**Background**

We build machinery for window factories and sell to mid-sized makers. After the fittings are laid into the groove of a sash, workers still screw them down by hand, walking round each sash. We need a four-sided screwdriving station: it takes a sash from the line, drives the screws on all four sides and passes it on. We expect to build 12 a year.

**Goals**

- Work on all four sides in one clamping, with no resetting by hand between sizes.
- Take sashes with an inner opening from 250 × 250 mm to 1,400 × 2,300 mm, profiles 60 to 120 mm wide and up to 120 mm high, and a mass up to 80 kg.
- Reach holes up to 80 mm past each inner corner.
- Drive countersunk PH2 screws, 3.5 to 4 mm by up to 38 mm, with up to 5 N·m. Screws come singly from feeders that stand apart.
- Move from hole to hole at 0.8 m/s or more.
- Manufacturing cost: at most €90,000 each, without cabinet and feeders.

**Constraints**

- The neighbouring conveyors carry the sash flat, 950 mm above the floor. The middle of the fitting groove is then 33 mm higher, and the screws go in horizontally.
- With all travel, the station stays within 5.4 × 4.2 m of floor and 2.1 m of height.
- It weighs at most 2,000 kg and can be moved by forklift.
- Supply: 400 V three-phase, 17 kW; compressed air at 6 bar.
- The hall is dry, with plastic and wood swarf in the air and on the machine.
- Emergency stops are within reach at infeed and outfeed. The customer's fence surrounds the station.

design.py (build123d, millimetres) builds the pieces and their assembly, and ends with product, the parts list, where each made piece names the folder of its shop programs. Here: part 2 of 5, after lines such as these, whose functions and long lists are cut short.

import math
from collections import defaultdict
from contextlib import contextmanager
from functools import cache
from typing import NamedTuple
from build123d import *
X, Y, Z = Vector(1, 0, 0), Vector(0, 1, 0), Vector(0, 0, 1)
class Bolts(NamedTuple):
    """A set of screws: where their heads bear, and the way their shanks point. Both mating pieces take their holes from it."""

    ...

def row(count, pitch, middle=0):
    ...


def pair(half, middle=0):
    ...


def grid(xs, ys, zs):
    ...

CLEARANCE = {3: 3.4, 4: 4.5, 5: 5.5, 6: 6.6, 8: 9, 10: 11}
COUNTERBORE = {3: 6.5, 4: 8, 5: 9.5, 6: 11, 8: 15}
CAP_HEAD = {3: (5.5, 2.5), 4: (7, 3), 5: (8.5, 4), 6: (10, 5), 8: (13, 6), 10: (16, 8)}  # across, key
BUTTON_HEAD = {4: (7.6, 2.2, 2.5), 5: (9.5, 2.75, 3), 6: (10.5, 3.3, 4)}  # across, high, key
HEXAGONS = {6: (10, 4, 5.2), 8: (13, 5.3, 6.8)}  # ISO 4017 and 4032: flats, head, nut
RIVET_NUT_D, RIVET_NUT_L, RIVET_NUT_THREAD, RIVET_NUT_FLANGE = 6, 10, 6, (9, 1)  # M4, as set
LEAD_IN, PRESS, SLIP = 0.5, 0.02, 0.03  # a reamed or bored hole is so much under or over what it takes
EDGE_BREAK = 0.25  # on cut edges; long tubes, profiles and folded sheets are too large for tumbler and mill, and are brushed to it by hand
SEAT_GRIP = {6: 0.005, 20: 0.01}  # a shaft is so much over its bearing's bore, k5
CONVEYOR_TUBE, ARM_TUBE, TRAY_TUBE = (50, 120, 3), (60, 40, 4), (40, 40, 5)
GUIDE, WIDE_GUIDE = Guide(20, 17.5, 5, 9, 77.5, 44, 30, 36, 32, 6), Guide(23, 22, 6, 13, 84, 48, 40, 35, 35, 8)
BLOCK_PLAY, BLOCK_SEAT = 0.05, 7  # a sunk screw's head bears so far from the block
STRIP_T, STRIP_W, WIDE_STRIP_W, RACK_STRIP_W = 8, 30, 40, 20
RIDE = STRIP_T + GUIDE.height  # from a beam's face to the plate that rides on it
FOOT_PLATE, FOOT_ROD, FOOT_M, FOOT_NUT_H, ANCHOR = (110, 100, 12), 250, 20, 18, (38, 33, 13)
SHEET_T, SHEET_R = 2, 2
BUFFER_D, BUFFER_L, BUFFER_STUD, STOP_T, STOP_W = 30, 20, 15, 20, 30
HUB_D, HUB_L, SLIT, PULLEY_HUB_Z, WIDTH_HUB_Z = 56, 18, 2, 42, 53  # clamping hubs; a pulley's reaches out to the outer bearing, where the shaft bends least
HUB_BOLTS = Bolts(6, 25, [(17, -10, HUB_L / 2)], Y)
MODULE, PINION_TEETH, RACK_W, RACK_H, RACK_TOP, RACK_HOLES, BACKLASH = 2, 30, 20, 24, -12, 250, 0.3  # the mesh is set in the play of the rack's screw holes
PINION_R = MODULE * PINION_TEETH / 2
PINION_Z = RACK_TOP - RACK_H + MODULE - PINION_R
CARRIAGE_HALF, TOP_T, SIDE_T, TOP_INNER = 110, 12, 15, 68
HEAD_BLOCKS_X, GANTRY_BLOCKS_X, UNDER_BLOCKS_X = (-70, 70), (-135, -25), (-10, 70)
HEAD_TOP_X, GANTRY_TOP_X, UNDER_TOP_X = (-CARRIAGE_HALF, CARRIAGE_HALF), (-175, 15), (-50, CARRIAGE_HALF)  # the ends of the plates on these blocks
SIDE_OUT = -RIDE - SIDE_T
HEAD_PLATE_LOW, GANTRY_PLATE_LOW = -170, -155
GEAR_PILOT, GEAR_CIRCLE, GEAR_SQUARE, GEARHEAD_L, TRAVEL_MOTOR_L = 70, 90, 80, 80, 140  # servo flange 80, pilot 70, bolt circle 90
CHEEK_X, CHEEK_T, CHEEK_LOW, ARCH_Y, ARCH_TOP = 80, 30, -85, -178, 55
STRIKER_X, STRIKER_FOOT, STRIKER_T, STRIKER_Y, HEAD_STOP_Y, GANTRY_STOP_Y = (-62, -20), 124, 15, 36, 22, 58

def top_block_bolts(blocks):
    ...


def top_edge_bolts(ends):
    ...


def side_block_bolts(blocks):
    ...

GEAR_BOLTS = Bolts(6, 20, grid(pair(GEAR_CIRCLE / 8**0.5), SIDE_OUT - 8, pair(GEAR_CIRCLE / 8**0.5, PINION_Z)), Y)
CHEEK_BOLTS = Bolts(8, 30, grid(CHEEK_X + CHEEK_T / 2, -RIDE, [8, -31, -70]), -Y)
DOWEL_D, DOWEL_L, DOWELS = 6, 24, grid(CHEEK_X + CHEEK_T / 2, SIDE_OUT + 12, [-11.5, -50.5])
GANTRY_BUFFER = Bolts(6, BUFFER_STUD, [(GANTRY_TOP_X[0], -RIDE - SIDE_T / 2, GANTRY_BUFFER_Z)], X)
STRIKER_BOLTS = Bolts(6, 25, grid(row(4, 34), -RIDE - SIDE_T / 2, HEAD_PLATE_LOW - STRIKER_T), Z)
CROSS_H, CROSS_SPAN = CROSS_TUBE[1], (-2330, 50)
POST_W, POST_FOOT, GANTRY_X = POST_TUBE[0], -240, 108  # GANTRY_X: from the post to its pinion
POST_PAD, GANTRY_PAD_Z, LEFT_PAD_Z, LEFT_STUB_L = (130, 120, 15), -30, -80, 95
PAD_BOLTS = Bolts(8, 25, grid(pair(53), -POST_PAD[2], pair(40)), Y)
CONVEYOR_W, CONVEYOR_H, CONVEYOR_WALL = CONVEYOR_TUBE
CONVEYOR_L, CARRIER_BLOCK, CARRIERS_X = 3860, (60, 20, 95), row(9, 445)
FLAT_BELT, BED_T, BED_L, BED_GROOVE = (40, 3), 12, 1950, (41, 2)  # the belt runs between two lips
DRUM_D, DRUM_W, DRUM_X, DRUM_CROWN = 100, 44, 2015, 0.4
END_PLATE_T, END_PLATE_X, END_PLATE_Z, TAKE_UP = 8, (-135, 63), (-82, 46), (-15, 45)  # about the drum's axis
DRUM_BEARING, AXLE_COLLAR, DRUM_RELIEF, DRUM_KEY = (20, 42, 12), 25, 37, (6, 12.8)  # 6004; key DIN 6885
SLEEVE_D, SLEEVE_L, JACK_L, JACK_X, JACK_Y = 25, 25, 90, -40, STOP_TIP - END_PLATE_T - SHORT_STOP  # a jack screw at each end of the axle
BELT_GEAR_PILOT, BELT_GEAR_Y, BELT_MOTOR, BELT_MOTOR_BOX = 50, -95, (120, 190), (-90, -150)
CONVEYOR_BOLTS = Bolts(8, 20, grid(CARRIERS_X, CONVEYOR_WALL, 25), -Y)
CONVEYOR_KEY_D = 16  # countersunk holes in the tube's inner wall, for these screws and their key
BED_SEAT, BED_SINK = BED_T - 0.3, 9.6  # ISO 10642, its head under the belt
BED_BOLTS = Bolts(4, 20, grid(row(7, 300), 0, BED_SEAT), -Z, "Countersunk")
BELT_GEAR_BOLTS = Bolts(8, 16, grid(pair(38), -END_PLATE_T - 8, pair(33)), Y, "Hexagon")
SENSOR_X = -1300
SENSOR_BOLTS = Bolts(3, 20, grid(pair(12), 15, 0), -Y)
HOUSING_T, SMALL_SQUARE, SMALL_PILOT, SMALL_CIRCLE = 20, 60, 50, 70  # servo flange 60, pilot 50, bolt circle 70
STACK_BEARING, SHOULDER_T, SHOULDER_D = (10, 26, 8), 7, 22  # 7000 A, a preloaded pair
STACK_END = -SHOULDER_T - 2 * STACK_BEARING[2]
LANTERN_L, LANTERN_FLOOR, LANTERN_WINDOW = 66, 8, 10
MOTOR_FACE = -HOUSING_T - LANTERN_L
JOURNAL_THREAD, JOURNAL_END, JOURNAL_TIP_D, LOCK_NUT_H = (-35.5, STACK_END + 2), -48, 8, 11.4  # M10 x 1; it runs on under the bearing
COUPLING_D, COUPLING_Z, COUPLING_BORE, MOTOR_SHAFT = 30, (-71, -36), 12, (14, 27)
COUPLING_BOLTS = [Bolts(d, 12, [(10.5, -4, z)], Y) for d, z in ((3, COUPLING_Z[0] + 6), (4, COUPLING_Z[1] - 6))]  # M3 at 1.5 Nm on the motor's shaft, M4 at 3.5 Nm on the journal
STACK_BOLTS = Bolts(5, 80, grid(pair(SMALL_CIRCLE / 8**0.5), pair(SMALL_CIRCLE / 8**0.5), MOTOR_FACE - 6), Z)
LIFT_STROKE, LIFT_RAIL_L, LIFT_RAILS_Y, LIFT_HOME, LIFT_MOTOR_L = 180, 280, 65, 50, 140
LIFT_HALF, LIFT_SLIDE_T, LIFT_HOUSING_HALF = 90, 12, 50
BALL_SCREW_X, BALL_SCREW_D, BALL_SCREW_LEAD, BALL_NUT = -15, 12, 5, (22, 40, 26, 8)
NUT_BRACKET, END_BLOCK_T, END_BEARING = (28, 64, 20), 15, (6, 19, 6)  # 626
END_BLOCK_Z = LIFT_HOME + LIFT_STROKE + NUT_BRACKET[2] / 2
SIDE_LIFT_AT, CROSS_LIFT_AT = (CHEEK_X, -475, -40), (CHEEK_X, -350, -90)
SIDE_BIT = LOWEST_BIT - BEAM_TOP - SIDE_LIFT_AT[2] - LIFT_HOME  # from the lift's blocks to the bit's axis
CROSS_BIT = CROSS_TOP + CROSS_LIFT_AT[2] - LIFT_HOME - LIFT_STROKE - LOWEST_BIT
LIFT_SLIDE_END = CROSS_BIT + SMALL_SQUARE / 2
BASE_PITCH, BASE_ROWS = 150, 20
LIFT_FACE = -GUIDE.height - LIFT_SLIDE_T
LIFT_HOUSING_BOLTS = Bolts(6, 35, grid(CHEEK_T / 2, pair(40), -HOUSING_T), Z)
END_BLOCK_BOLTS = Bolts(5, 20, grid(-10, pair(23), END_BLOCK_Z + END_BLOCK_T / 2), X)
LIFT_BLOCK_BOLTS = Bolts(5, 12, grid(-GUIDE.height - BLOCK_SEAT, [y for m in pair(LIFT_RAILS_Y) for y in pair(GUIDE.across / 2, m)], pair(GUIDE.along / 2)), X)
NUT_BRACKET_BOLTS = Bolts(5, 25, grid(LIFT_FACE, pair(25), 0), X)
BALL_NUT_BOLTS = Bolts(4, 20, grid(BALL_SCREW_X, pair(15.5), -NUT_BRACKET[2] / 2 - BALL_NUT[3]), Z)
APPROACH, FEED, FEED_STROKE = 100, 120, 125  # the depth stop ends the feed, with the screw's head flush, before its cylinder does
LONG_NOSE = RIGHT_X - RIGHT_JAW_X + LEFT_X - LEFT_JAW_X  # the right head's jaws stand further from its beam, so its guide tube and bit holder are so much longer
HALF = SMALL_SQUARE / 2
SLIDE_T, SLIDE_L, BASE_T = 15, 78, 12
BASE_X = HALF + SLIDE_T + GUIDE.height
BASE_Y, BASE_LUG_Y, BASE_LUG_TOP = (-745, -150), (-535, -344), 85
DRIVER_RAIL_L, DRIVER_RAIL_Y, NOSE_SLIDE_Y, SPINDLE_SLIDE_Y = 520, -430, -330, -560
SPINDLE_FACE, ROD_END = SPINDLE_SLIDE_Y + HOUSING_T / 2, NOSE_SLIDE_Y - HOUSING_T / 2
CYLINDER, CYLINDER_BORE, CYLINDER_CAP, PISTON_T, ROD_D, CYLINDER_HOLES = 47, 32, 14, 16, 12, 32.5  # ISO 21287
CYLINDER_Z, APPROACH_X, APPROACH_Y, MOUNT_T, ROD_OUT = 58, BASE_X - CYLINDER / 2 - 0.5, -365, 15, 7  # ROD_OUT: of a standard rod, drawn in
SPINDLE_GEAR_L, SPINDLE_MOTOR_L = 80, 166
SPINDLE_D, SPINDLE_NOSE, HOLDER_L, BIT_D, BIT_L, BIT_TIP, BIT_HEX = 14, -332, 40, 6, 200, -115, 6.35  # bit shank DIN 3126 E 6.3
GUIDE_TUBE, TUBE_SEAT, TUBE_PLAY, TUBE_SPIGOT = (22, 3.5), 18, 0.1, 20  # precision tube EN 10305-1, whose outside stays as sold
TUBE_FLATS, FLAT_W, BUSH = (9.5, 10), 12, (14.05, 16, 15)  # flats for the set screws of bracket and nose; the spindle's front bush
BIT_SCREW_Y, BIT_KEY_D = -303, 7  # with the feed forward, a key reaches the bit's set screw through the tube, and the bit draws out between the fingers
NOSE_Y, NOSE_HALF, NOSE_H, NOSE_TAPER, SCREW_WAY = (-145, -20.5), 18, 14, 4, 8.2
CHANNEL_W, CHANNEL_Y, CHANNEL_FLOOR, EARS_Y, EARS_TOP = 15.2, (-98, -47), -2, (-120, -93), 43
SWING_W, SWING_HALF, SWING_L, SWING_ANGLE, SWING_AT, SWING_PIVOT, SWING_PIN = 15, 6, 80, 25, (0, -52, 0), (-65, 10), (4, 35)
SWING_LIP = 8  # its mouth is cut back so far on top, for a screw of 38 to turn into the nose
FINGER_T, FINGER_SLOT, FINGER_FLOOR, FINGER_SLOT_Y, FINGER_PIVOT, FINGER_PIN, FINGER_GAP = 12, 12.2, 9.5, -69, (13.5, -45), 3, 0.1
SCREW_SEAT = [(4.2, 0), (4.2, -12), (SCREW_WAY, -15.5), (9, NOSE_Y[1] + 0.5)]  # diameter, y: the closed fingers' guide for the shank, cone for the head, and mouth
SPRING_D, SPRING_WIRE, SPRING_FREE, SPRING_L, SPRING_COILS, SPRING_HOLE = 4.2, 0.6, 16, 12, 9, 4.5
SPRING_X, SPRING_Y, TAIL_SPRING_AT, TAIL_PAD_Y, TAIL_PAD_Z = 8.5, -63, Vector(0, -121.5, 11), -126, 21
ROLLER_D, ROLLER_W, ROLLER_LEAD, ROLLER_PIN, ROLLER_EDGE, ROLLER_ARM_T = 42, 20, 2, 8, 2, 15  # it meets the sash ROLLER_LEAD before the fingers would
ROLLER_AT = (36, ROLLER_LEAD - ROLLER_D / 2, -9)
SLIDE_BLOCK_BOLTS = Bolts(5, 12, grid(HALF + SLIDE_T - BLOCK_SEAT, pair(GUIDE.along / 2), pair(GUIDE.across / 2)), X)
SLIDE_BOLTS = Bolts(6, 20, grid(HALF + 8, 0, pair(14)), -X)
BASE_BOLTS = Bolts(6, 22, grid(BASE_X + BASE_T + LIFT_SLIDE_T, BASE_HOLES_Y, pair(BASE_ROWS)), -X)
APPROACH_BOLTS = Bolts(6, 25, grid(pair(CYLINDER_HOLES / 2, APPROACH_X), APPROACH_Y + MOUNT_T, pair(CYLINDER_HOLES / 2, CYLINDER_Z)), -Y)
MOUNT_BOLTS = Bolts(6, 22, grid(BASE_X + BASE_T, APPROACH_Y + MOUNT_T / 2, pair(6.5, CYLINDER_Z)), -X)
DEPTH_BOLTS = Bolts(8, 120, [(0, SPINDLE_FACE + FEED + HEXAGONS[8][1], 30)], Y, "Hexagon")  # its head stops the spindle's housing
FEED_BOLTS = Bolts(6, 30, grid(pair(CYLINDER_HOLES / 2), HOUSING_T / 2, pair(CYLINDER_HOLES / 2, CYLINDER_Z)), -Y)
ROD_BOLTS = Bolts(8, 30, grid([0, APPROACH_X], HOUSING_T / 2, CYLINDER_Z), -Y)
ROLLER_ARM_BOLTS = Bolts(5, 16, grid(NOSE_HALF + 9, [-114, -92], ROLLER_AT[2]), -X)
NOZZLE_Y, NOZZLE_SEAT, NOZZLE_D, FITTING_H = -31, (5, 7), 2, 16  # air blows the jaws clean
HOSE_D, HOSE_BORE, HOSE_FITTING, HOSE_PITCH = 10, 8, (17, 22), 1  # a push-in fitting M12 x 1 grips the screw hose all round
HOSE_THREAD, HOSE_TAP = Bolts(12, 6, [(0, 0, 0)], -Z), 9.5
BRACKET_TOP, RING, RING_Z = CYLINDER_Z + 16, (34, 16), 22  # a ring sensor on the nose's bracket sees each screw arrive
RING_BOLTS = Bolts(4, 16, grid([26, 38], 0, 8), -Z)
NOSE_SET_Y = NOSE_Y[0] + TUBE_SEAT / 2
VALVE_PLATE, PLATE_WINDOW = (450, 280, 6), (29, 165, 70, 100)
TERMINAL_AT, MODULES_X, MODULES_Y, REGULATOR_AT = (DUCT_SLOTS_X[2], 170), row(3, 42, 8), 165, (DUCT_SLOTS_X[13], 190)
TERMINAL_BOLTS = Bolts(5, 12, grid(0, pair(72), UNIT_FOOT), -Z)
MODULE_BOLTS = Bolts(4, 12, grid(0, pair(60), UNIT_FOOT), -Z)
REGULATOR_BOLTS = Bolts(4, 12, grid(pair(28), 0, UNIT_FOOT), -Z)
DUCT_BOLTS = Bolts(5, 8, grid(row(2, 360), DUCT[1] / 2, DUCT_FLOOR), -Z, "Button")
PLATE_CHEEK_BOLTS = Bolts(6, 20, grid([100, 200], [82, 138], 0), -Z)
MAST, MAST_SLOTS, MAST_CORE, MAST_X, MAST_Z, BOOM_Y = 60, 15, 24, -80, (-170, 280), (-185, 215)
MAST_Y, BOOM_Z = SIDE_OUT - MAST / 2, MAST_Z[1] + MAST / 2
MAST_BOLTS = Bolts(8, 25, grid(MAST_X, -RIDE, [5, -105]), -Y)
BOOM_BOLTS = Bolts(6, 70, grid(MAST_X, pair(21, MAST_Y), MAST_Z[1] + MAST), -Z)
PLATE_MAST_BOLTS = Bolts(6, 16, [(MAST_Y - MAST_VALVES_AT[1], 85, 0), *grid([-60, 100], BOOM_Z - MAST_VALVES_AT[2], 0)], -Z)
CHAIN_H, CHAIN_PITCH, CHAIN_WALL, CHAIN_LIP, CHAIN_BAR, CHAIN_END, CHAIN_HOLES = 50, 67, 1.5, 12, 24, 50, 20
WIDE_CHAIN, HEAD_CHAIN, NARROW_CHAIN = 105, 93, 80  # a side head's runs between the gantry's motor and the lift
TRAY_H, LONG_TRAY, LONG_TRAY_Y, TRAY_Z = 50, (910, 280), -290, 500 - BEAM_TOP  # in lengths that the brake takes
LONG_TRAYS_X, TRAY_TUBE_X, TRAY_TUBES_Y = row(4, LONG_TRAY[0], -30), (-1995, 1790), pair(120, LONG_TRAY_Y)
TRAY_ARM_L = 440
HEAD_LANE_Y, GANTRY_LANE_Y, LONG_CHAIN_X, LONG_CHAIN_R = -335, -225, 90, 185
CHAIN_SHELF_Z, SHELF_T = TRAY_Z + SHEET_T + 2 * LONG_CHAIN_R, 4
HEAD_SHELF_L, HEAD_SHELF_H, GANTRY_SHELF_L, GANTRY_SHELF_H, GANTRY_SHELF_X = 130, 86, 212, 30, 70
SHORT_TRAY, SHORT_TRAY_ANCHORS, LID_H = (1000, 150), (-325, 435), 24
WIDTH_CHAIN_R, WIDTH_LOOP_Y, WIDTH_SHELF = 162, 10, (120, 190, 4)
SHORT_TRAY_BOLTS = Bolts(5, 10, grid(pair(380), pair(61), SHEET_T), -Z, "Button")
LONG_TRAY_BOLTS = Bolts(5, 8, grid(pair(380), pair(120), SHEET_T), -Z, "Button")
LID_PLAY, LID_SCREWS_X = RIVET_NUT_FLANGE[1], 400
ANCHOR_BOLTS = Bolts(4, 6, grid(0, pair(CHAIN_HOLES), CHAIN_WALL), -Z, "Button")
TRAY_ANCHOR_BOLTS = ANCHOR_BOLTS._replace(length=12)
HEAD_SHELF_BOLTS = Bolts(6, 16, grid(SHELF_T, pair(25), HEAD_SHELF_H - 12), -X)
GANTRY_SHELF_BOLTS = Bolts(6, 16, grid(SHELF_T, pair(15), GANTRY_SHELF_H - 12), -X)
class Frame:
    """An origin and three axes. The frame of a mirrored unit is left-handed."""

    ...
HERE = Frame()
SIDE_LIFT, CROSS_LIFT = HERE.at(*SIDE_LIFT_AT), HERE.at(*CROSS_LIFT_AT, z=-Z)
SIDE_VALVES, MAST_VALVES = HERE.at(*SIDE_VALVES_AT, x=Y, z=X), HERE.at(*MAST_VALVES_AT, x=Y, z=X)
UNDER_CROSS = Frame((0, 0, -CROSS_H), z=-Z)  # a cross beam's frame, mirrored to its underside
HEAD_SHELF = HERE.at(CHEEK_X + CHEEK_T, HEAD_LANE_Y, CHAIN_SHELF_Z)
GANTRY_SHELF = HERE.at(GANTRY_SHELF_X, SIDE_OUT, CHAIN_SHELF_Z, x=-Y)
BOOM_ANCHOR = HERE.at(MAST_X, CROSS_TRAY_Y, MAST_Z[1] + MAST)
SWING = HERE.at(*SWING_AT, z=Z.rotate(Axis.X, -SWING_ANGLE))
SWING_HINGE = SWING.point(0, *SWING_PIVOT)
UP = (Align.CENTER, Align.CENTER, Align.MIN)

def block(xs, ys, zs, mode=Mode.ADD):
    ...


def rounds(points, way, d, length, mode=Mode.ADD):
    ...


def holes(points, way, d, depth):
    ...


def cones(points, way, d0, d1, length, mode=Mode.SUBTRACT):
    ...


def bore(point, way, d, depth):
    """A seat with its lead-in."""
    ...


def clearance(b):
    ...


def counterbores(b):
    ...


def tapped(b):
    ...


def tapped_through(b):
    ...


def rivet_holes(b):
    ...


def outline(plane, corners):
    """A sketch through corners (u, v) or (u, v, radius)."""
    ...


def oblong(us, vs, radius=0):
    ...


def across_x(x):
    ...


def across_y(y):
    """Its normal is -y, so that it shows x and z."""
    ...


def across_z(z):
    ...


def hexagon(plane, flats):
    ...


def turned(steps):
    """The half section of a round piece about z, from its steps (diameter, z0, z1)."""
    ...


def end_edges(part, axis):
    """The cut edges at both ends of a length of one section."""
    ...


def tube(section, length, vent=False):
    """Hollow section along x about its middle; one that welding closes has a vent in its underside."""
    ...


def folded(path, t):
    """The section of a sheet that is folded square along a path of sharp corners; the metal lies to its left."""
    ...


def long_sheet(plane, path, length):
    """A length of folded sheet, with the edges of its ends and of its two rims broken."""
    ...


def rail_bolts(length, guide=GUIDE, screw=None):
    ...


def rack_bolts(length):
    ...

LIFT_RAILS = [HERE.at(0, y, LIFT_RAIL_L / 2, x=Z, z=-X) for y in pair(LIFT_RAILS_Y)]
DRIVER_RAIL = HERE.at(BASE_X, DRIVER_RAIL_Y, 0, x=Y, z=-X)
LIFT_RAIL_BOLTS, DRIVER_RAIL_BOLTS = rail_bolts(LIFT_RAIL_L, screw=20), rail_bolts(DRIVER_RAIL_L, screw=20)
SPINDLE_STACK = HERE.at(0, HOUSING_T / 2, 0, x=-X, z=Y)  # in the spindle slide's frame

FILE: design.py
# ======== Conveyors

BEDS = [HERE.at(x, CONVEYOR_W / 2, CONVEYOR_H / 2) for x in pair(BED_L / 2 + 3)]
SENSORS = [HERE.at(x, CONVEYOR_W, 40) for x in pair(-SENSOR_X)]


def make_conveyor_tube():
    with BuildPart() as p:
        with Locations((0, CONVEYOR_W / 2, 0)):
            add(tube(CONVEYOR_TUBE, CONVEYOR_L))
        clearance(CONVEYOR_BOLTS)
        for x, _, z in CONVEYOR_BOLTS.seats:
            bore((x, CONVEYOR_W, z), -Y, CONVEYOR_KEY_D, CONVEYOR_WALL)
        for bed in BEDS:
            rivet_holes(bed.bolts(BED_BOLTS))
        for sensor in SENSORS:
            tapped(sensor.bolts(SENSOR_BOLTS))
    return p.part


def bed_section():
    half, (wide, deep) = CONVEYOR_W / 2, BED_GROOVE
    side = [(half, 0), (half, BED_T + deep), (wide / 2, BED_T + deep), (wide / 2, BED_T)]
    return side + [(-y, z) for y, z in reversed(side)]


def make_slide_bed():
    with BuildPart() as p:
        extrude(outline(across_x(-BED_L / 2), bed_section()), BED_L)
        holes(grid([x for x, _, _ in BED_BOLTS.seats], 0, 0), Z, CLEARANCE[4], BED_T)
        cones(grid([x for x, _, _ in BED_BOLTS.seats], 0, BED_T), -Z, BED_SINK, CLEARANCE[4], (BED_SINK - CLEARANCE[4]) / 2)
    return p.part


def end_plate_outline(way):
    (near, far), (low, high) = END_PLATE_X, END_PLATE_Z
    return outline(across_y(0), [(way * near, low, 3), (way * far, low, 6), (way * far, high, 25), (way * near, high, 3)])


def make_tail_plate():
    with BuildPart() as p:
        extrude(end_plate_outline(1), END_PLATE_T)
        with BuildSketch(across_y(0)), Locations((sum(TAKE_UP) / 2, 0)):
            SlotCenterToCenter(TAKE_UP[1] - TAKE_UP[0], CLEARANCE[8])
        extrude(amount=END_PLATE_T, mode=Mode.SUBTRACT)
    return p.part


def make_drive_plate():
    with BuildPart() as p:
        extrude(end_plate_outline(-1), END_PLATE_T)
        holes([(0, 0, 0)], -Y, BELT_GEAR_PILOT + 0.5, END_PLATE_T)
        tapped_through(BELT_GEAR_BOLTS)
    return p.part


DRUM_RIM = [(DRUM_D - 2 * DRUM_CROWN, -DRUM_W / 2), (DRUM_D, -DRUM_W / 4), (DRUM_D, DRUM_W / 4), (DRUM_D - 2 * DRUM_CROWN, DRUM_W / 2)]  # diameter, z


def drum_section():
    return outline(Plane.XZ, [(0, -DRUM_W / 2), *[(d / 2, z) for d, z in DRUM_RIM], (0, DRUM_W / 2)])


def make_drive_drum():
    with BuildPart() as p:
        revolve(drum_section(), Axis.Z)
        bore((0, 0, DRUM_W / 2), -Z, DRUM_BEARING[0], DRUM_W)
        block((0, DRUM_KEY[1]), pair(DRUM_KEY[0] / 2), pair(DRUM_W / 2), Mode.SUBTRACT)
        holes([(0, 0, 0)], X, 6, DRUM_D)  # set screw on the key
        holes([(DRUM_KEY[1] + 14, 0, 0)], X, CLEARANCE[6], DRUM_D)
    return p.part


def make_tail_drum():
    with BuildPart() as p:
        revolve(drum_section(), Axis.Z)
        holes([(0, 0, -DRUM_W / 2)], Z, DRUM_RELIEF, DRUM_W)
        for way in (Z, -Z):
            bore(way * DRUM_W / 2, -way, DRUM_BEARING[1] - PRESS, DRUM_BEARING[2])
    return p.part


AXLE_SHOULDER = DRUM_W / 2 - DRUM_BEARING[2]
AXLE_TAP = 19


def make_tail_axle():
    half, d = CONVEYOR_W / 2, DRUM_BEARING[0] + SEAT_GRIP[DRUM_BEARING[0]]
    with BuildPart() as p:
        revolve(turned([(d, -half, -AXLE_SHOULDER), (AXLE_COLLAR, -AXLE_SHOULDER, AXLE_SHOULDER), (d, AXLE_SHOULDER, half)]), Axis.Z)
        chamfer([e for e in p.edges().filter_by(GeomType.CIRCLE) if abs(e.arc_center.Z) > half - 1], LEAD_IN)
        for way in (Z, -Z):
            holes([way * half], -way, 8, AXLE_TAP)
    return p.part


def make_tension_sleeve():
    with BuildPart() as p:
        Cylinder(SLEEVE_D / 2, SLEEVE_L, align=UP)
        holes([(0, 0, 0)], Z, CLEARANCE[8], SLEEVE_L)
    return p.part


# ======== Carriages

def block_plate(blocks, ends):
    """Lies on a carriage's two blocks, and on the edge of its upright plate."""
    with BuildPart() as p:
        extrude(outline(across_z(RIDE), oblong(ends, (SIDE_OUT, TOP_INNER), 2)), TOP_T)
        counterbores(top_block_bolts(blocks))
        clearance(top_edge_bolts(ends))
    return p.part


def make_top_plate():
    return block_plate(HEAD_BLOCKS_X, HEAD_TOP_X)


def make_gantry_top_plate():
    return block_plate(GANTRY_BLOCKS_X, GANTRY_TOP_X)


def make_under_plate():
    """Short toward the front post, so that a cross bit passes the sash's near corner."""
    return block_plate(UNDER_BLOCKS_X, UNDER_TOP_X)


def side_plate(top, low):
    """The upright plate of a carriage, with the gearhead's pilot."""
    with BuildPart() as p:
        extrude(outline(across_y(-RIDE), oblong((top[0], CARRIAGE_HALF), (low, RIDE))), SIDE_T)
        bore((0, SIDE_OUT, PINION_Z), Y, GEAR_PILOT, SIDE_T)
        bore((0, -RIDE, PINION_Z), -Y, GEAR_PILOT, SIDE_T)
        tapped_through(GEAR_BOLTS)
        tapped(top_edge_bolts(top))
    return p.part


def cheek_holes():
    clearance(CHEEK_BOLTS)
    holes([(x, -RIDE, z) for x, _, z in DOWELS], -Y, DOWEL_D + SLIP, SIDE_T)


def make_side_head_plate():
    with BuildPart() as p:
        add(side_plate(HEAD_TOP_X, HEAD_PLATE_LOW))
        clearance(side_block_bolts(HEAD_BLOCKS_X))
        cheek_holes()
        tapped(STRIKER_BOLTS)
    return p.part


def make_cross_head_plate():
    with BuildPart() as p:
        add(side_plate(HEAD_TOP_X, -CROSS_H - RIDE))
        tapped(UNDER_CROSS.bolts(top_edge_bolts(UNDER_TOP_X)))
        cheek_holes()
        clearance(MAST_BOLTS)
    return p.part


def make_gantry_plate():
    with BuildPart() as p:
        add(side_plate(GANTRY_TOP_X, GANTRY_PLATE_LOW))
        clearance(side_block_bolts(GANTRY_BLOCKS_X))
        tapped(GANTRY_BUFFER)
        tapped_through(HERE.at(-GANTRY_X, SIDE_OUT, GANTRY_PAD_Z).bolts(PAD_BOLTS))
        tapped_through(GANTRY_SHELF.bolts(GANTRY_SHELF_BOLTS))
    return p.part


def make_striker():
    """Meets the buffer under the beam's left end"""
    (left, right), half, out = STRIKER_X, STRIKER_FOOT / 2, SIDE_OUT - 3
    with BuildPart() as p:
        extrude(outline(across_z(HEAD_PLATE_LOW), [(left, out, 3), (half, out, 3), (half, 4 - RIDE, 3), (right, -4, 10), (right, STRIKER_Y, 3), (left, STRIKER_Y, 3)]), -STRIKER_T)
        clearance(STRIKER_BOLTS)
    return p.part


def cheek(corners, lift):
    """Stands out from a carriage and carries the lift; the threads in its faces run through, for either hand."""
    with BuildPart() as p:
        extrude(outline(across_x(CHEEK_X), corners), CHEEK_T)
        tapped(CHEEK_BOLTS)
        holes(DOWELS, -Y, DOWEL_D - PRESS, DOWEL_L + 3)
        tapped(lift.bolts(LIFT_HOUSING_BOLTS))
        tapped_through(lift.bolts(END_BLOCK_BOLTS))
        for rail in LIFT_RAILS:
            tapped_through(lift.bolts(rail.bolts(LIFT_RAIL_BOLTS)))
    return p.part


def make_side_cheek():
    """It arches over the lanes of the energy chains."""
    _, y, z = SIDE_LIFT_AT
    top = z + LIFT_RAIL_L
    with BuildPart() as p:
        add(cheek([(SIDE_OUT, CHEEK_LOW), (SIDE_OUT, 120, 10), (-230, top, 10), (y - LIFT_HALF, top, 6), (y - LIFT_HALF, z, 6), (y + LIFT_HALF, z, 6),
                   (y + LIFT_HALF, ARCH_TOP, 12), (ARCH_Y, ARCH_TOP, 12), (-120, CHEEK_LOW, 10)], SIDE_LIFT))
        tapped_through(SIDE_VALVES.bolts(PLATE_CHEEK_BOLTS))
        tapped_through(HEAD_SHELF.bolts(HEAD_SHELF_BOLTS))
    return p.part


def make_cross_cheek():
    _, y, z = CROSS_LIFT_AT
    step, foot, top, low = y + LIFT_HOUSING_HALF + 12, z - LIFT_RAIL_L, 30, -150
    return cheek([(SIDE_OUT, low), (SIDE_OUT, top), (step, top, 10), (step, z, 10), (y - LIFT_HALF, z, 6), (y - LIFT_HALF, foot, 6), (y + LIFT_HALF, foot, 6), (y + LIFT_HALF, low, 25)], CROSS_LIFT)


def mast_section():
    """Corners of the T-slot profile 60 x 60 with two slots a side."""
    half, side = MAST / 2, []
    for u in pair(MAST_SLOTS):
        side += [(u - 3, half), (u - 3, half - 2), (u - 5, half - 2), (u - 5, half - 7), (u + 5, half - 7), (u + 5, half - 2), (u + 3, half - 2), (u + 3, half)]
    side = [(1 - half, half), *side, (half - 1, half)]
    return [(u * c + v * s, v * c - u * s) for c, s in ((1, 0), (0, 1), (-1, 0), (0, -1)) for u, v in side]


def make_mast():
    with BuildPart() as p:
        extrude(outline(Plane((MAST_X, MAST_Y, MAST_Z[0])), mast_section()), MAST_Z[1] - MAST_Z[0], dir=Z)
        holes([(MAST_X, MAST_Y, MAST_Z[0])], Z, MAST_CORE, MAST_Z[1] - MAST_Z[0])
        chamfer(end_edges(p, Axis.Z), EDGE_BREAK)
        holes(MAST_BOLTS.seats, -Y, MAST_BOLTS.d, SIDE_T + MAST / 2)
        tapped(BOOM_BOLTS)
        holes(grid(MAST_X - MAST / 2, MAST_Y, MAST_VALVES.point(PLATE_MAST_BOLTS.seats[0]).Z), X, PLATE_MAST_BOLTS.d, MAST)
    return p.part


def make_boom():
    with BuildPart() as p:
        extrude(outline(Plane((MAST_X, BOOM_Y[0], BOOM_Z), x_dir=Z, z_dir=Y), mast_section()), BOOM_Y[1] - BOOM_Y[0], dir=Y)
        holes([(MAST_X, BOOM_Y[0], BOOM_Z)], Y, MAST_CORE, BOOM_Y[1] - BOOM_Y[0])
        chamfer(end_edges(p, Axis.Y), EDGE_BREAK)
        clearance(BOOM_BOLTS)
        tapped(BOOM_ANCHOR.bolts(ANCHOR_BOLTS))
        holes([MAST_VALVES.point(seat) for seat in PLATE_MAST_BOLTS.seats[1:]], -X, PLATE_MAST_BOLTS.d, MAST + VALVE_PLATE[2])
    return p.part


VALVE_UNITS = [("Valve terminal", HERE.at(*TERMINAL_AT, 0), TERMINAL_BOLTS), *[("Input module", HERE.at(x, MODULES_Y, 0), MODULE_BOLTS) for x in MODULES_X],
               ("Regulator", HERE.at(*REGULATOR_AT, 0), REGULATOR_BOLTS), ("Wiring duct", HERE, DUCT_BOLTS)]


def make_valve_plate():
    w, h, t = VALVE_PLATE
    with BuildPart() as p:
        extrude(outline(Plane.XY, oblong(pair(w / 2), (0, h), 8)), -t)
        with BuildSketch(), Locations(PLATE_WINDOW[:2]):
            SlotOverall(PLATE_WINDOW[3], PLATE_WINDOW[2], rotation=90)
        extrude(amount=-t, mode=Mode.SUBTRACT)
        clearance(PLATE_CHEEK_BOLTS)
        clearance(PLATE_MAST_BOLTS)
        for _, unit, bolts in VALVE_UNITS:
            tapped_through(unit.bolts(bolts))
    return p.part


# ======== Lift

def bearing_seat(stack):
    """Two bearings stand 3 proud of it and centre the lantern"""
    holes([stack.point(0, 0, 0)], stack.way(-Z), SHOULDER_D, HOUSING_T)
    bore(stack.point(0, 0, -HOUSING_T), stack.way(Z), STACK_BEARING[1] - PRESS, HOUSING_T - SHOULDER_T)
    tapped_through(stack.bolts(STACK_BOLTS))


def make_lift_housing():
    with BuildPart() as p:
        extrude(outline(Plane.XY, oblong((BALL_SCREW_X - HALF - 2, CHEEK_T), pair(LIFT_HOUSING_HALF), 3)), -HOUSING_T)
        bearing_seat(HERE.at(BALL_SCREW_X, 0, 0))
        clearance(LIFT_HOUSING_BOLTS)
    return p.part


def make_lantern():
    with BuildPart() as p:
        extrude(outline(across_z(-HOUSING_T), oblong(pair(HALF), pair(HALF), 3)), -LANTERN_L)
        bore((0, 0, MOTOR_FACE), Z, SMALL_PILOT, LANTERN_L - LANTERN_FLOOR)
        bore((0, 0, -HOUSING_T), -Z, STACK_BEARING[1], -HOUSING_T - STACK_END)
        holes([(0, 0, MOTOR_FACE)], Z, SHOULDER_D, LANTERN_L)
        clearance(STACK_BOLTS)
        holes([(side * x, -HALF, z) for b in COUPLING_BOLTS for x, _, z in b.seats for side in (1, -1)], Y, LANTERN_WINDOW, HALF)  # for the coupling's screws
    return p.part


def make_nut_bracket():
    high, wide, t = NUT_BRACKET
    with BuildPart() as p:
        extrude(outline(across_z(-t / 2), oblong((-GUIDE.height, high - GUIDE.height), pair(wide / 2))), t)
        bore((BALL_SCREW_X, 0, -t / 2), Z, BALL_NUT[0], t)
        tapped_through(BALL_NUT_BOLTS)
        tapped(NUT_BRACKET_BOLTS)
    return p.part


def make_end_block():
    """Takes the ball screw's floating bearing and ends the lift's travel"""
    top, ear = -NUT_BRACKET[0], END_BLOCK_BOLTS.seats[0][0]
    with BuildPart() as p:
        extrude(outline(across_z(END_BLOCK_Z), [(0, -30), (0, 30), (ear, 30), (ear, 14, 3.5), (top, 14, 4), (top, -14, 4), (ear, -14, 3.5), (ear, -30)]), END_BLOCK_T)
        holes([(BALL_SCREW_X, 0, END_BLOCK_Z)], Z, 16, END_BLOCK_T)
        bore((BALL_SCREW_X, 0, END_BLOCK_Z + END_BLOCK_T), -Z, END_BEARING[1] - PRESS, END_BEARING[2] + 1)
        clearance(END_BLOCK_BOLTS)
    return p.part


def lift_slide_bolts(bit):
    return Bolts(BASE_BOLTS.d, BASE_BOLTS.length, grid(-GUIDE.height, pair(BASE_PITCH / 2), pair(BASE_ROWS, bit)), -X)


def make_lift_slide():
    with BuildPart() as p:
        extrude(outline(across_x(LIFT_FACE), oblong(pair(LIFT_HALF), (-LIFT_HOME, LIFT_SLIDE_END), 5)), LIFT_SLIDE_T)
        counterbores(LIFT_BLOCK_BOLTS)
        for bolts in (NUT_BRACKET_BOLTS, lift_slide_bolts(SIDE_BIT), lift_slide_bolts(CROSS_BIT)):
            clearance(bolts)
    return p.part


# ======== Screwdriver

def make_driver_base():
    (rear, front), (lug_rear, lug_front) = BASE_Y, BASE_LUG_Y
    with BuildPart() as p:
        extrude(outline(across_x(BASE_X), [(rear, -HALF, 4), (front, -HALF, 4), (front, HALF, 4), (lug_front, HALF, 8), (lug_front, BASE_LUG_TOP, 6), (lug_rear, BASE_LUG_TOP, 6), (lug_rear, HALF, 8), (rear, HALF, 4)]), BASE_T)
        for bolts in (BASE_BOLTS, DRIVER_RAIL.bolts(DRIVER_RAIL_BOLTS)):
            tapped_through(bolts)
        clearance(MOUNT_BOLTS)
    return p.part


def make_cylinder_mount():
    """Takes the approach cylinder by the four threads in its front"""
    with BuildPart() as p:
        extrude(outline(across_y(APPROACH_Y + MOUNT_T), oblong((APPROACH_X - CYLINDER / 2, BASE_X), pair(CYLINDER / 2, CYLINDER_Z), 2)), MOUNT_T)
        holes([(APPROACH_X, APPROACH_Y, CYLINDER_Z)], Y, ROD_D + 2, MOUNT_T)
        clearance(APPROACH_BOLTS)
        tapped(MOUNT_BOLTS)
    return p.part


def make_driver_slide():
    with BuildPart() as p:
        extrude(outline(across_x(HALF), oblong(pair(SLIDE_L / 2), pair(HALF), 3)), SLIDE_T)
        counterbores(SLIDE_BLOCK_BOLTS)
        counterbores(SLIDE_BOLTS)
    return p.part


def make_spindle_housing():
    side, top = CYLINDER / 2, CYLINDER_Z + CYLINDER / 2
    with BuildPart() as p:
        extrude(outline(across_y(HOUSING_T / 2), [(-HALF, -HALF), (HALF, -HALF), (HALF, HALF), (side, HALF + 6, 6), (side, top, 4), (-side, top, 4), (-side, HALF + 6, 6), (-HALF, HALF)]), HOUSING_T)
        bearing_seat(SPINDLE_STACK)
        clearance(FEED_BOLTS)
        holes([(0, HOUSING_T / 2, CYLINDER_Z)], -Y, ROD_D + 2, HOUSING_T)
        tapped(SLIDE_BOLTS)
        tapped(Frame(x=-X).bolts(SLIDE_BOLTS))  # for either hand
    return p.part

def make_nose_bracket():
    top, arm = BRACKET_TOP, APPROACH_X + 16
    with BuildPart() as p:
        extrude(outline(across_y(HOUSING_T / 2), [(-20, -HALF, 4), (HALF, -HALF), (HALF, HALF + 6, 5.5), (arm, HALF + 6, 4), (arm, top, 8), (-20, top, 8)]), HOUSING_T)
        for way in (Y, -Y):
            bore(way * HOUSING_T / 2, -way, TUBE_SPIGOT + SLIP, HOUSING_T)
        holes([(0, 0, 0)], -X, 6, HALF)  # set screw
        clearance(ROD_BOLTS)
        tapped(SLIDE_BOLTS)
        tapped_through(HERE.at(0, -NOSE_SLIDE_Y, 0).bolts(DEPTH_BOLTS))
        tapped(HERE.at(0, 0, top).bolts(RING_BOLTS))
    return p.part


JOURNAL = [(JOURNAL_TIP_D, JOURNAL_END, JOURNAL_THREAD[0]), (STACK_BEARING[0], JOURNAL_THREAD[0], -SHOULDER_T)]
SPINDLE_L, HOLDER_TAP = SPINDLE_NOSE - SPINDLE_FACE, 16


def make_spindle_shaft():
    with BuildPart() as p:
        revolve(turned([*JOURNAL, (SPINDLE_D, -SHOULDER_T, SPINDLE_L)]), Axis.Z)
        chamfer([e for e in p.edges().filter_by(GeomType.CIRCLE) if e.arc_center.Z < JOURNAL_END + 1 or e.arc_center.Z > SPINDLE_L - 1], LEAD_IN)
        holes([(0, 0, SPINDLE_L)], -Z, 8, HOLDER_TAP)
    return p.part


GUIDE_TUBE_L = NOSE_Y[0] + TUBE_SEAT - ROD_END


def flats_z(longer):
    return HOUSING_T / 2, NOSE_SET_Y + longer - ROD_END


def make_guide_tube(longer=0):
    """Its shoulder takes the nose's thrust into the bracket; its rear end holds the spindle's bush."""
    (d, wall), (_, bush_d, rear) = GUIDE_TUBE, BUSH
    with BuildPart() as p:
        revolve(turned([(TUBE_SPIGOT, -rear, HOUSING_T), (d, HOUSING_T, GUIDE_TUBE_L + longer)]), Axis.Z)
        chamfer(p.edges().filter_by(GeomType.CIRCLE).sort_by(Axis.Z)[0], LEAD_IN)
        holes([(0, 0, 0)], Z, d - 2 * wall, GUIDE_TUBE_L + longer)
        bore((0, 0, -rear), Z, bush_d - PRESS, rear)
        holes([(0, -d, BIT_SCREW_Y + longer + FEED - ROD_END)], Y, BIT_KEY_D, 2 * d)
        for flat, z in zip(TUBE_FLATS, flats_z(longer)):
            block((-d, -flat), pair(d), pair(FLAT_W / 2, z), Mode.SUBTRACT)
    return p.part


def make_long_guide_tube():
    return make_guide_tube(LONG_NOSE)


def nose_outline():
    (rear, front), (ear_rear, ear_front) = NOSE_Y, EARS_Y
    heel, lip = front - NOSE_TAPER, NOSE_H - NOSE_TAPER
    return outline(across_x(-NOSE_HALF), [(rear, -NOSE_H), (heel, -NOSE_H), (front, -lip), (front, lip), (heel, NOSE_H), (ear_front, NOSE_H, 7),
                                          (ear_front, EARS_TOP, 6), (ear_rear, EARS_TOP, 6), (ear_rear, NOSE_H, 7), (rear, NOSE_H)])


def make_nose():
    rear, front = NOSE_Y
    with BuildPart() as p:
        extrude(nose_outline(), 2 * NOSE_HALF)
        block(pair(CHANNEL_W / 2), NOSE_Y, (NOSE_H, EARS_TOP), Mode.SUBTRACT)
        with BuildSketch(across_z(CHANNEL_FLOOR)), Locations((0, sum(CHANNEL_Y) / 2)):
            SlotCenterToCenter(CHANNEL_Y[1] - CHANNEL_Y[0], CHANNEL_W, rotation=90)
        extrude(amount=EARS_TOP, mode=Mode.SUBTRACT)  # the feed tube's channel
        for side in (1, -1):
            with BuildSketch(across_x(side * FINGER_FLOOR)), Locations((FINGER_SLOT_Y / 2, 0)):
                SlotCenterToCenter(-FINGER_SLOT_Y, FINGER_SLOT)
            extrude(amount=side * NOSE_HALF, mode=Mode.SUBTRACT)  # a finger's slot
            holes([(side * SPRING_X, SPRING_Y, 0)], X * side, SPRING_HOLE, 2)
            tapped(Frame(x=X * side).bolts(ROLLER_ARM_BOLTS))
        bore((0, front, 0), -Y, SCREW_WAY, front - rear)  # it passes a screw's head and the bit's hexagon, and runs on as a trough in the channel's floor
        bore((0, rear, 0), Y, GUIDE_TUBE[0] + TUBE_PLAY, TUBE_SEAT)
        holes([TAIL_SPRING_AT], Z, SPRING_HOLE, NOSE_H)
        holes([(0, NOZZLE_Y, NOSE_H)], -Z, *NOZZLE_SEAT)
        holes([(0, NOZZLE_Y, NOSE_H)], -Z, NOZZLE_D, NOSE_H)
        holes([(-NOSE_HALF, NOSE_SET_Y, 0)], X, 6, 2 * NOSE_HALF)  # set screw, for either hand
        holes([SWING_HINGE - X * NOSE_HALF], X, SWING_PIN[0] - PRESS, 2 * NOSE_HALF)
        holes(grid(pair(FINGER_PIVOT[0]), FINGER_PIVOT[1], -NOSE_H), Z, FINGER_PIN - PRESS, 2 * NOSE_H)
    return p.part


def make_feed_tube():
    """Along -y from its mouth. A spring under its tail holds it down in the nose's channel, and the bit lifts it by its sloping heel."""
    half, (y, z) = SWING_HALF, SWING_PIVOT
    slope = math.tan(math.radians(SWING_ANGLE))
    floor = -CHANNEL_FLOOR / math.cos(math.radians(SWING_ANGLE))
    pad, seat = SWING.local(0, TAIL_PAD_Y, TAIL_PAD_Z), SWING.local(TAIL_SPRING_AT + Z * SPRING_L)
    with BuildPart() as p:
        extrude(outline(across_x(-SWING_W / 2), [(-SWING_L, -half - 3), (pad.Y, pad.Z), (pad.Y - (half + pad.Z) / slope, -half, 10), ((floor - half) / slope, -half), (-1, -floor - slope),
                                                 (-SWING_LIP, half), (y + 7, half, 4), (y + 7, z + 5, 4), (-SWING_L, z + 5, 2)]), SWING_W)
        holes([(0, 0, 0)], -Y, SCREW_WAY, SWING_L)
        holes([(0, -SWING_L, 0)], Y, HOSE_THREAD.d, HOSE_TAP)
        cones([(0, HOSE_TAP - SWING_L, 0)], Y, HOSE_THREAD.d - HOSE_PITCH, SCREW_WAY, 0.8)  # the drill's point, which leads a screw's head in
        holes([(-SWING_W / 2, y, z)], X, SWING_PIN[0] + 0.1, SWING_W)
        holes([seat], SWING.local(TAIL_SPRING_AT) - seat, SPRING_HOLE, SPRING_L)
    return p.part


def make_finger():
    """One of the two jaws that hold a screw on the bit's axis until the bit pushes it through. Each has half of the seat."""
    face, back = FINGER_GAP / 2, SCREW_SEAT[-1][1]
    with BuildPart() as p:
        extrude(outline(across_z(-FINGER_T / 2), [(face, 0), (face, back), (12, back, 3.5), (12, -26, 3.5), (FINGER_FLOOR, -30), (FINGER_FLOOR, -39), (10.1, -48), (18.5, -57, 3.5),
                                                  (18.5, -68), (23.5, -68, 2), (23.5, -56), (17.5, -47, 3.5), (17.5, -16), (6, 0)]), FINGER_T)
        revolve(outline(Plane.XY, [(0, 0), *[(d / 2, y) for d, y in SCREW_SEAT], (0, back)]), Axis.Y, mode=Mode.SUBTRACT)
        holes([(*FINGER_PIVOT, -FINGER_T / 2)], Z, FINGER_PIN + 0.1, FINGER_T)
        holes([(SPRING_X + SPRING_L, SPRING_Y, 0)], -X, SPRING_HOLE, 3)
    return p.part


def make_finger_spring():
    with BuildPart() as p:
        Cylinder(SPRING_D / 2, SPRING_L, align=UP)
        Cylinder(SPRING_D / 2 - SPRING_WIRE, SPRING_L, align=UP, mode=Mode.SUBTRACT)
    return p.part


def make_roller_arm():
    (x, y, z), seat = ROLLER_AT, ROLLER_ARM_BOLTS.seats[0][0]
    with BuildPart() as p:
        extrude(outline(across_z(z - ROLLER_ARM_T / 2), [(NOSE_HALF, -122), (seat, -122), (seat, -83, 6), (x, -74), (x, y + 9), (x - 10, y + 9), (x - 10, -70, 6), (NOSE_HALF, -78)]), ROLLER_ARM_T)
        clearance(ROLLER_ARM_BOLTS)
        holes([ROLLER_AT], -X, 6, 10)
    return p.part


def make_roller():
    with BuildPart() as p:
        Cylinder(ROLLER_D / 2, ROLLER_W - 0.4, align=UP)
        chamfer(p.edges().filter_by(GeomType.CIRCLE), ROLLER_EDGE)
        holes([(0, 0, 0)], Z, ROLLER_PIN + 0.2, ROLLER_W)
    return p.part


# ======== Trays and chain shelves

def tray_path(width):
    return [(-width / 2, TRAY_H), (-width / 2, 0), (width / 2, 0), (width / 2, TRAY_H)]


def lid_bolts(size):
    return Bolts(4, 12, grid(pair(LID_SCREWS_X), size[1] / 2 + LID_PLAY + SHEET_T, TRAY_H - 8), -Y, "Button")


def tray(size, bolts, anchors):
    """Every length has the holes for the rivet nuts of a chain's fixed end and of a lid."""
    with BuildPart() as p:
        add(long_sheet(across_x(0.5 - size[0] / 2), tray_path(size[1]), size[0] - 1))
        clearance(bolts)
        for anchor in anchors:
            rivet_holes(HERE.at(*anchor).bolts(TRAY_ANCHOR_BOLTS))
        for side in (Y, -Y):
            rivet_holes(Frame(y=side).bolts(lid_bolts(size)))
    return p.part


def make_long_tray():
    lanes = [side * (lane - LONG_TRAY_Y) for lane in (HEAD_LANE_Y, GANTRY_LANE_Y) for side in (1, -1)]
    return tray(LONG_TRAY, LONG_TRAY_BOLTS, grid(LONG_CHAIN_X + CHAIN_END / 2 - LONG_TRAYS_X[2], lanes, SHEET_T))


def make_short_tray():
    return tray(SHORT_TRAY, SHORT_TRAY_BOLTS, grid(SHORT_TRAY_ANCHORS, 0, SHEET_T))


def lid_path(width):
    half, top = width / 2 + LID_PLAY + SHEET_T, TRAY_H + SHEET_R + SHEET_T
    return [(half, top - LID_H), (half, top), (-half, top), (-half, top - LID_H)]


def lid(size):
    with BuildPart() as p:
        add(long_sheet(across_x(0.5 - size[0] / 2), lid_path(size[1]), size[0] - 1))
        clearance(lid_bolts(size))
    return p.part


def make_long_lid():
    return lid(LONG_TRAY)


def make_short_lid():
    return lid(SHORT_TRAY)


def make_tray_arm():
    return tube(ARM_TUBE, TRAY_ARM_L)


def make_tray_tube():
    with BuildPart() as p:
        add(tube(TRAY_TUBE, TRAY_TUBE_X[1] - TRAY_TUBE_X[0]))
        for x in LONG_TRAYS_X:
            holes(grid(sorted({x + dx - sum(TRAY_TUBE_X) / 2 for dx, _, _ in LONG_TRAY_BOLTS.seats}), 0, 0), Z, LONG_TRAY_BOLTS.d, TRAY_TUBE[1])
    return p.part


def make_width_shelf():
    """The width chain's moving end is screwed to it at the origin."""
    w, long, t = WIDTH_SHELF
    with BuildPart() as p:
        extrude(outline(Plane.XY, oblong((-CHAIN_END / 2, long - CHAIN_END / 2), pair(w / 2), 4)), -t)
        tapped(ANCHOR_BOLTS)
    return p.part


HEAD_ANCHOR = HERE.at(HEAD_SHELF_L - CHAIN_END / 2, 0, 0)
GANTRY_ANCHOR = HERE.at(SIDE_OUT - GANTRY_LANE_Y, 0, 0, x=Y)


def shelf_path(length, high):
    return [(0, high), (0, -SHELF_T), (length, -SHELF_T)]


def shelf(length, high, width, bolts, anchor):
    """An angle on a carriage's face, x = 0, that carries a chain's moving end on z = 0."""
    with BuildPart() as p:
        extrude(outline(across_y(width / 2), folded(shelf_path(length, high), SHELF_T)), width)
        clearance(bolts)
        tapped(anchor.bolts(ANCHOR_BOLTS))
    return p.part


def make_head_shelf():
    return shelf(HEAD_SHELF_L, HEAD_SHELF_H, HEAD_CHAIN, HEAD_SHELF_BOLTS, HEAD_ANCHOR)


def make_gantry_shelf():
    return shelf(GANTRY_SHELF_L, GANTRY_SHELF_H, CHAIN_END, GANTRY_SHELF_BOLTS, GANTRY_ANCHOR)


# ======== Standard parts

def screw(head, d, length):
    with BuildPart() as p:
        rounds([(0, 0, 0)], -Z, d, length)
        if head == "Cap":
            (across, key), top = CAP_HEAD[d], d
            rounds([(0, 0, 0)], Z, across, top)
        elif head == "Button":
            across, top, key = BUTTON_HEAD[d]
            cones([(0, 0, 0)], Z, across, across / 2, top, Mode.ADD)
        elif head == "Countersunk":
            key, top = 0.6 * d, 0
            cones([(0, 0, 0)], -Z, 2.24 * d, d, 0.62 * d, Mode.ADD)
        elif head == "Set":
            key, top = d / 2, 0
        else:
            key, (flats, top, _) = None, HEXAGONS[d]
            extrude(hexagon(Plane.XY, flats), top)
        if key:
            extrude(hexagon(across_z(top), key), -0.45 * d, mode=Mode.SUBTRACT)
    return p.part


def nut(d, flats, high):
    with BuildPart() as p:
        extrude(hexagon(Plane.XY, flats), high)
        holes([(0, 0, 0)], Z, d, high)
    return p.part


def ring(inner, outer, wide):
    with BuildPart() as p:
        Cylinder(outer / 2, wide, align=UP)
        holes([(0, 0, 0)], Z, inner, wide)
    return p.part


def pin(d, length):
    with BuildPart() as p:
        Cylinder(d / 2, length, align=UP)
        chamfer(p.edges().filter_by(GeomType.CIRCLE), d / 10)
    return p.part


def make_rivet_nut():
    """Its small head and the bulge behind the wall are left off"""
    with BuildPart() as p:
        rounds([(0, 0, 0)], -Z, RIVET_NUT_D, RIVET_NUT_L)
        holes([(0, 0, 0)], -Z, 4, RIVET_NUT_L)
        holes([(0, 0, 0)], -Z, 4.6, RIVET_NUT_L - RIVET_NUT_THREAD)
    return p.part


def make_flanged_rivet_nut():
    with BuildPart() as p:
        add(make_rivet_nut())
        add(ring(4.6, *RIVET_NUT_FLANGE).moved(Location(-Z * RIVET_NUT_FLANGE[1])))
    return p.part


def make_lock_nut():
    with BuildPart() as p:
        extrude(hexagon(Plane.XY, 16), 8.4)
        rounds([(0, 0, 0)], Z, 15, LOCK_NUT_H)
        holes([(0, 0, 0)], Z, STACK_BEARING[0], LOCK_NUT_H)
    return p.part


def inner_ring(size):
    d, outside, wide = size
    return ring(d, d + 0.32 * (outside - d), wide)


def outer_ring(size):
    """With its balls and seals, which stand back from its faces."""
    d, outside, wide = size
    with BuildPart() as p:
        add(ring(d + 0.32 * (outside - d) + 0.1, outside, wide))
        for z, way in ((0, Z), (wide, -Z)):
            holes([(0, 0, z)], way, outside - 0.25 * (outside - d), 0.3)
    return p.part


def make_foot_rod():
    with BuildPart() as p:
        rounds([(0, 0, 0)], -Z, FOOT_M, FOOT_ROD)
    return p.part


def make_buffer():
    with BuildPart() as p:
        revolve(turned([(6, -BUFFER_STUD, 0), (BUFFER_D, 0, BUFFER_L)]), Axis.Z)
        fillet(p.edges().sort_by(Axis.Z)[-1], 3)
    return p.part


def make_shoulder_screw():
    with BuildPart() as p:
        revolve(turned([(6, -11, 0), (ROLLER_PIN, 0, ROLLER_W), (13, ROLLER_W, ROLLER_W + 5.5)]), Axis.Z)
        extrude(hexagon(across_z(ROLLER_W + 5.5), 4), -3.3, mode=Mode.SUBTRACT)
    return p.part


# ======== Guides, racks and the width drive

def rail_section(guide, x, play=0):
    w, h = guide.rail_w / 2 + play, guide.rail_h + play
    side = [(w, 0), (w, h - 12.5 + play), (w - 2.5, h - 10 + play), (w - 2.5, h - 7 - 2.5 * play), (w, h - 4.5 - 2.5 * play), (w, h - 1.5), (w - 1.5, h)]
    return outline(across_x(x), side + [(-y, z) for y, z in reversed(side)])


def rail(length, guide=GUIDE):
    with BuildPart() as p:
        extrude(rail_section(guide, -length / 2), length)
        counterbores(rail_bolts(length, guide))
    return p.part


def block_taps(guide):
    return Bolts(guide.screw, guide.deep, grid(pair(guide.along / 2), pair(guide.across / 2), guide.height), -Z)


def guide_block(guide):
    """Steel body, end caps with wipers, and the tapped holes for its screws."""
    half, side, taps = guide.block_l / 2, guide.block_w / 2, block_taps(guide)
    with BuildPart() as p:
        block(pair(0.66 * half), pair(side), (5, guide.height))
        block(pair(half), pair(side - 0.7), (5, guide.height - 0.7))
        extrude(rail_section(guide, -half, BLOCK_PLAY), 2 * half, mode=Mode.SUBTRACT)
        holes(taps.seats, taps.way, taps.d, taps.length)
    return p.part


def rack(length):
    """Teeth toward -y, a gap at its middle, its screws along z."""
    pitch, flank = math.pi * MODULE, math.tan(math.radians(20))
    back = RACK_STRIP_W / 2
    tip, line, root = back - RACK_H, back - RACK_H + MODULE, back - RACK_H + 2.25 * MODULE
    thick = lambda y: pitch / 4 - BACKLASH / 2 + (y - line) * flank
    teeth = [(x + way * thick(y), y) for x in row(int(length / pitch / 2) * 2, pitch) for way, y in ((-1, root), (-1, tip), (1, tip), (1, root))]
    with BuildPart() as p:
        extrude(outline(Plane.XY, [(-length / 2, back), (-length / 2, root), *teeth, (length / 2, root), (length / 2, back)]), RACK_W)
        counterbores(rack_bolts(length))
    return p.part


PINION_AT, OUTPUT_D = SIDE_T + RIDE - STRIP_T - RACK_W, 20
PINION_BOLTS = Bolts(6, 6, [(DRUM_KEY[1] - 0.3 + 6, 0, PINION_AT - 7)], -X, "Set")  # on the key


def make_pinion():
    """A tooth points along x."""
    involute = lambda r: math.tan(a := math.acos(min(PINION_R * math.cos(math.radians(20)) / r, 1))) - a
    flank = [(r, math.pi / 2 / PINION_TEETH + involute(PINION_R) - involute(r)) for r in (PINION_R + k * MODULE for k in (-1.25, -0.5, 0.25, 1))]
    tooth = [(r, -a) for r, a in flank] + flank[::-1]
    corners = [(r * math.cos(t), r * math.sin(t)) for k in range(PINION_TEETH) for r, a in tooth for t in [a + 2 * math.pi * k / PINION_TEETH]]
    with BuildPart() as p:
        extrude(outline(across_z(PINION_AT), corners), RACK_W)
        rounds([(0, 0, PINION_AT)], -Z, 40, 15)
        holes([(0, 0, 0)], Z, OUTPUT_D, 60)
        holes([(0, 0, PINION_AT - 7)], X, PINION_BOLTS.d, OUTPUT_D)
        block((0, DRUM_KEY[1]), pair(DRUM_KEY[0] / 2), (0, 60), Mode.SUBTRACT)
    return p.part


def motor_section(z, square, circle):
    """A square whose corners stand back for the flange screws and their key."""
    half, notch = square / 2, circle / 8**0.5 - 6
    quarter = [(half, notch - 2), (half - 2, notch), (notch, notch), (notch, half - 2), (notch - 2, half)]
    return outline(across_z(z), [(u * c - v * s, u * s + v * c) for c, s in ((1, 0), (0, 1), (-1, 0), (0, -1)) for u, v in quarter])


PLUG_D, PLUG_H, PLUG_BACK, PLUG_X = 20, 26, 20, 11.5


def motor_body(z, length, square, circle):
    """From z toward -z: stator, encoder cap and the two plugs, for power and encoder, on its +y side."""
    extrude(motor_section(z, square, circle), 40 - length)
    extrude(motor_section(z + 40 - length, square - 3, circle), -2)
    extrude(motor_section(z + 38 - length, square, circle), -38)
    rounds(grid(pair(PLUG_X), square / 2, z - length + PLUG_BACK), Y, PLUG_D, PLUG_H)


def flange(square, circle, pilot, t, d):
    extrude(outline(Plane.XY, oblong(pair(square / 2), pair(square / 2), 4)), -t)
    rounds([(0, 0, 0)], Z, pilot, 3)
    holes(grid(pair(circle / 8**0.5), pair(circle / 8**0.5), 0), -Z, CLEARANCE[d], t)


def shaft_steps(d, out, play=0):
    return [(d + 2 * play, -40 - play, -30 - play), (2 * d + 2 * play, -30 - play, -12 + play), (d + 2 * play, -12 + play, out)]


def gearhead(square, circle, pilot, t, d, length, output):
    with BuildPart() as p:
        flange(square, circle, pilot, t, d)
        rounds([(0, 0, -t)], -Z, circle - 2 * d - 4, length - t)
        extrude(motor_section(20 - length, square, circle), -20)
        revolve(turned(shaft_steps(output, 5, 0.05)), Axis.Z, mode=Mode.SUBTRACT)
    return p.part


def servo(z, length, square, circle):
    with BuildPart() as p:
        motor_body(z, length, square, circle)
    return p.part


def make_travel_gearhead():
    return gearhead(GEAR_SQUARE, GEAR_CIRCLE, GEAR_PILOT, 8, GEAR_BOLTS.d, GEARHEAD_L, OUTPUT_D)


def make_travel_motor():
    return servo(-GEARHEAD_L, TRAVEL_MOTOR_L, GEAR_SQUARE, GEAR_CIRCLE)


def make_travel_output():
    with BuildPart() as p:
        revolve(turned([*shaft_steps(OUTPUT_D, PINION_AT - 15)[:2], (OUTPUT_D, -12, PINION_AT + RACK_W)]), Axis.Z)
        block((0, DRUM_KEY[1] - 0.3), pair(DRUM_KEY[0] / 2), (PINION_AT - 12, PINION_AT + RACK_W - 2))  # key DIN 6885
    return p.part


def make_spindle_gearhead():
    return gearhead(SMALL_SQUARE, SMALL_CIRCLE, SMALL_PILOT, 6, STACK_BOLTS.d, SPINDLE_GEAR_L, MOTOR_SHAFT[0])


def make_spindle_motor():
    return servo(-SPINDLE_GEAR_L, SPINDLE_MOTOR_L, SMALL_SQUARE, SMALL_CIRCLE)


def make_spindle_output():
    with BuildPart() as p:
        revolve(turned(shaft_steps(*MOTOR_SHAFT)), Axis.Z)
    return p.part


def make_lift_motor():
    with BuildPart() as p:
        flange(SMALL_SQUARE, SMALL_CIRCLE, SMALL_PILOT, 6, STACK_BOLTS.d)
        motor_body(-6, LIFT_MOTOR_L - 6, SMALL_SQUARE, SMALL_CIRCLE)
        revolve(turned(rotor_steps(0.05, 0.5)), Axis.Z, mode=Mode.SUBTRACT)
    return p.part


def rotor_steps(play=0, gap=0):
    d = MOTOR_SHAFT[0] + 2 * play
    return [(d, -110 - play, -85 - play), (32 + 2 * gap, -85 - play, -20 + play), (d, -20 + play, MOTOR_SHAFT[1])]


def make_lift_rotor():
    with BuildPart() as p:
        revolve(turned(rotor_steps()), Axis.Z)
    return p.part


def slit(b, z0, z1):
    """Opens a hub toward +x, for screws that lie along y."""
    block((0, HUB_D), pair(SLIT / 2), (z0, z1), Mode.SUBTRACT)
    holes(b.seats, -b.way, COUNTERBORE[b.d], HUB_D)
    holes(b.seats, b.way, CLEARANCE[b.d], -b.seats[0][1])
    holes(b.seats, b.way, b.d, HUB_D)


def slit_threads(b):
    return threads(Bolts(b.d, b.length + b.seats[0][1] - SLIT / 2, [(x, SLIT / 2, z) for x, _, z in b.seats], b.way))


def hub_bolts(z):
    return HUB_BOLTS._replace(seats=[(x, y, z + dz) for x, y, dz in HUB_BOLTS.seats])


def pinned_hub(z, pin_d):
    slit(hub_bolts(z), z, z + HUB_L)
    holes([(0, -HUB_D / 2, z + HUB_L / 2)], Y, pin_d, HUB_D)


def make_coupling():
    rear, front = COUPLING_Z
    with BuildPart() as p:
        revolve(turned([(COUPLING_D, rear, rear + 12), (COUPLING_D - 3, rear + 12, front - 12), (COUPLING_D, front - 12, front)]), Axis.Z)
        holes([(0, 0, rear)], Z, MOTOR_SHAFT[0], COUPLING_BORE + 1)
        holes([(0, 0, front)], -Z, JOURNAL_TIP_D, COUPLING_BORE + 1)
        for b, ends in zip(COUPLING_BOLTS, ((rear, rear + COUPLING_BORE + 1), (front - COUPLING_BORE - 1, front))):
            slit(b, *ends)
    return p.part


def make_ball_screw():
    shoulder = END_BLOCK_Z + END_BLOCK_T - END_BEARING[2] - 1
    with BuildPart() as p:
        revolve(turned([*JOURNAL, (BALL_SCREW_D, -SHOULDER_T, END_BLOCK_Z + 3), (8, END_BLOCK_Z + 3, shoulder), (END_BEARING[0] + SEAT_GRIP[END_BEARING[0]], shoulder, shoulder + END_BEARING[2])]), Axis.Z)
    return p.part
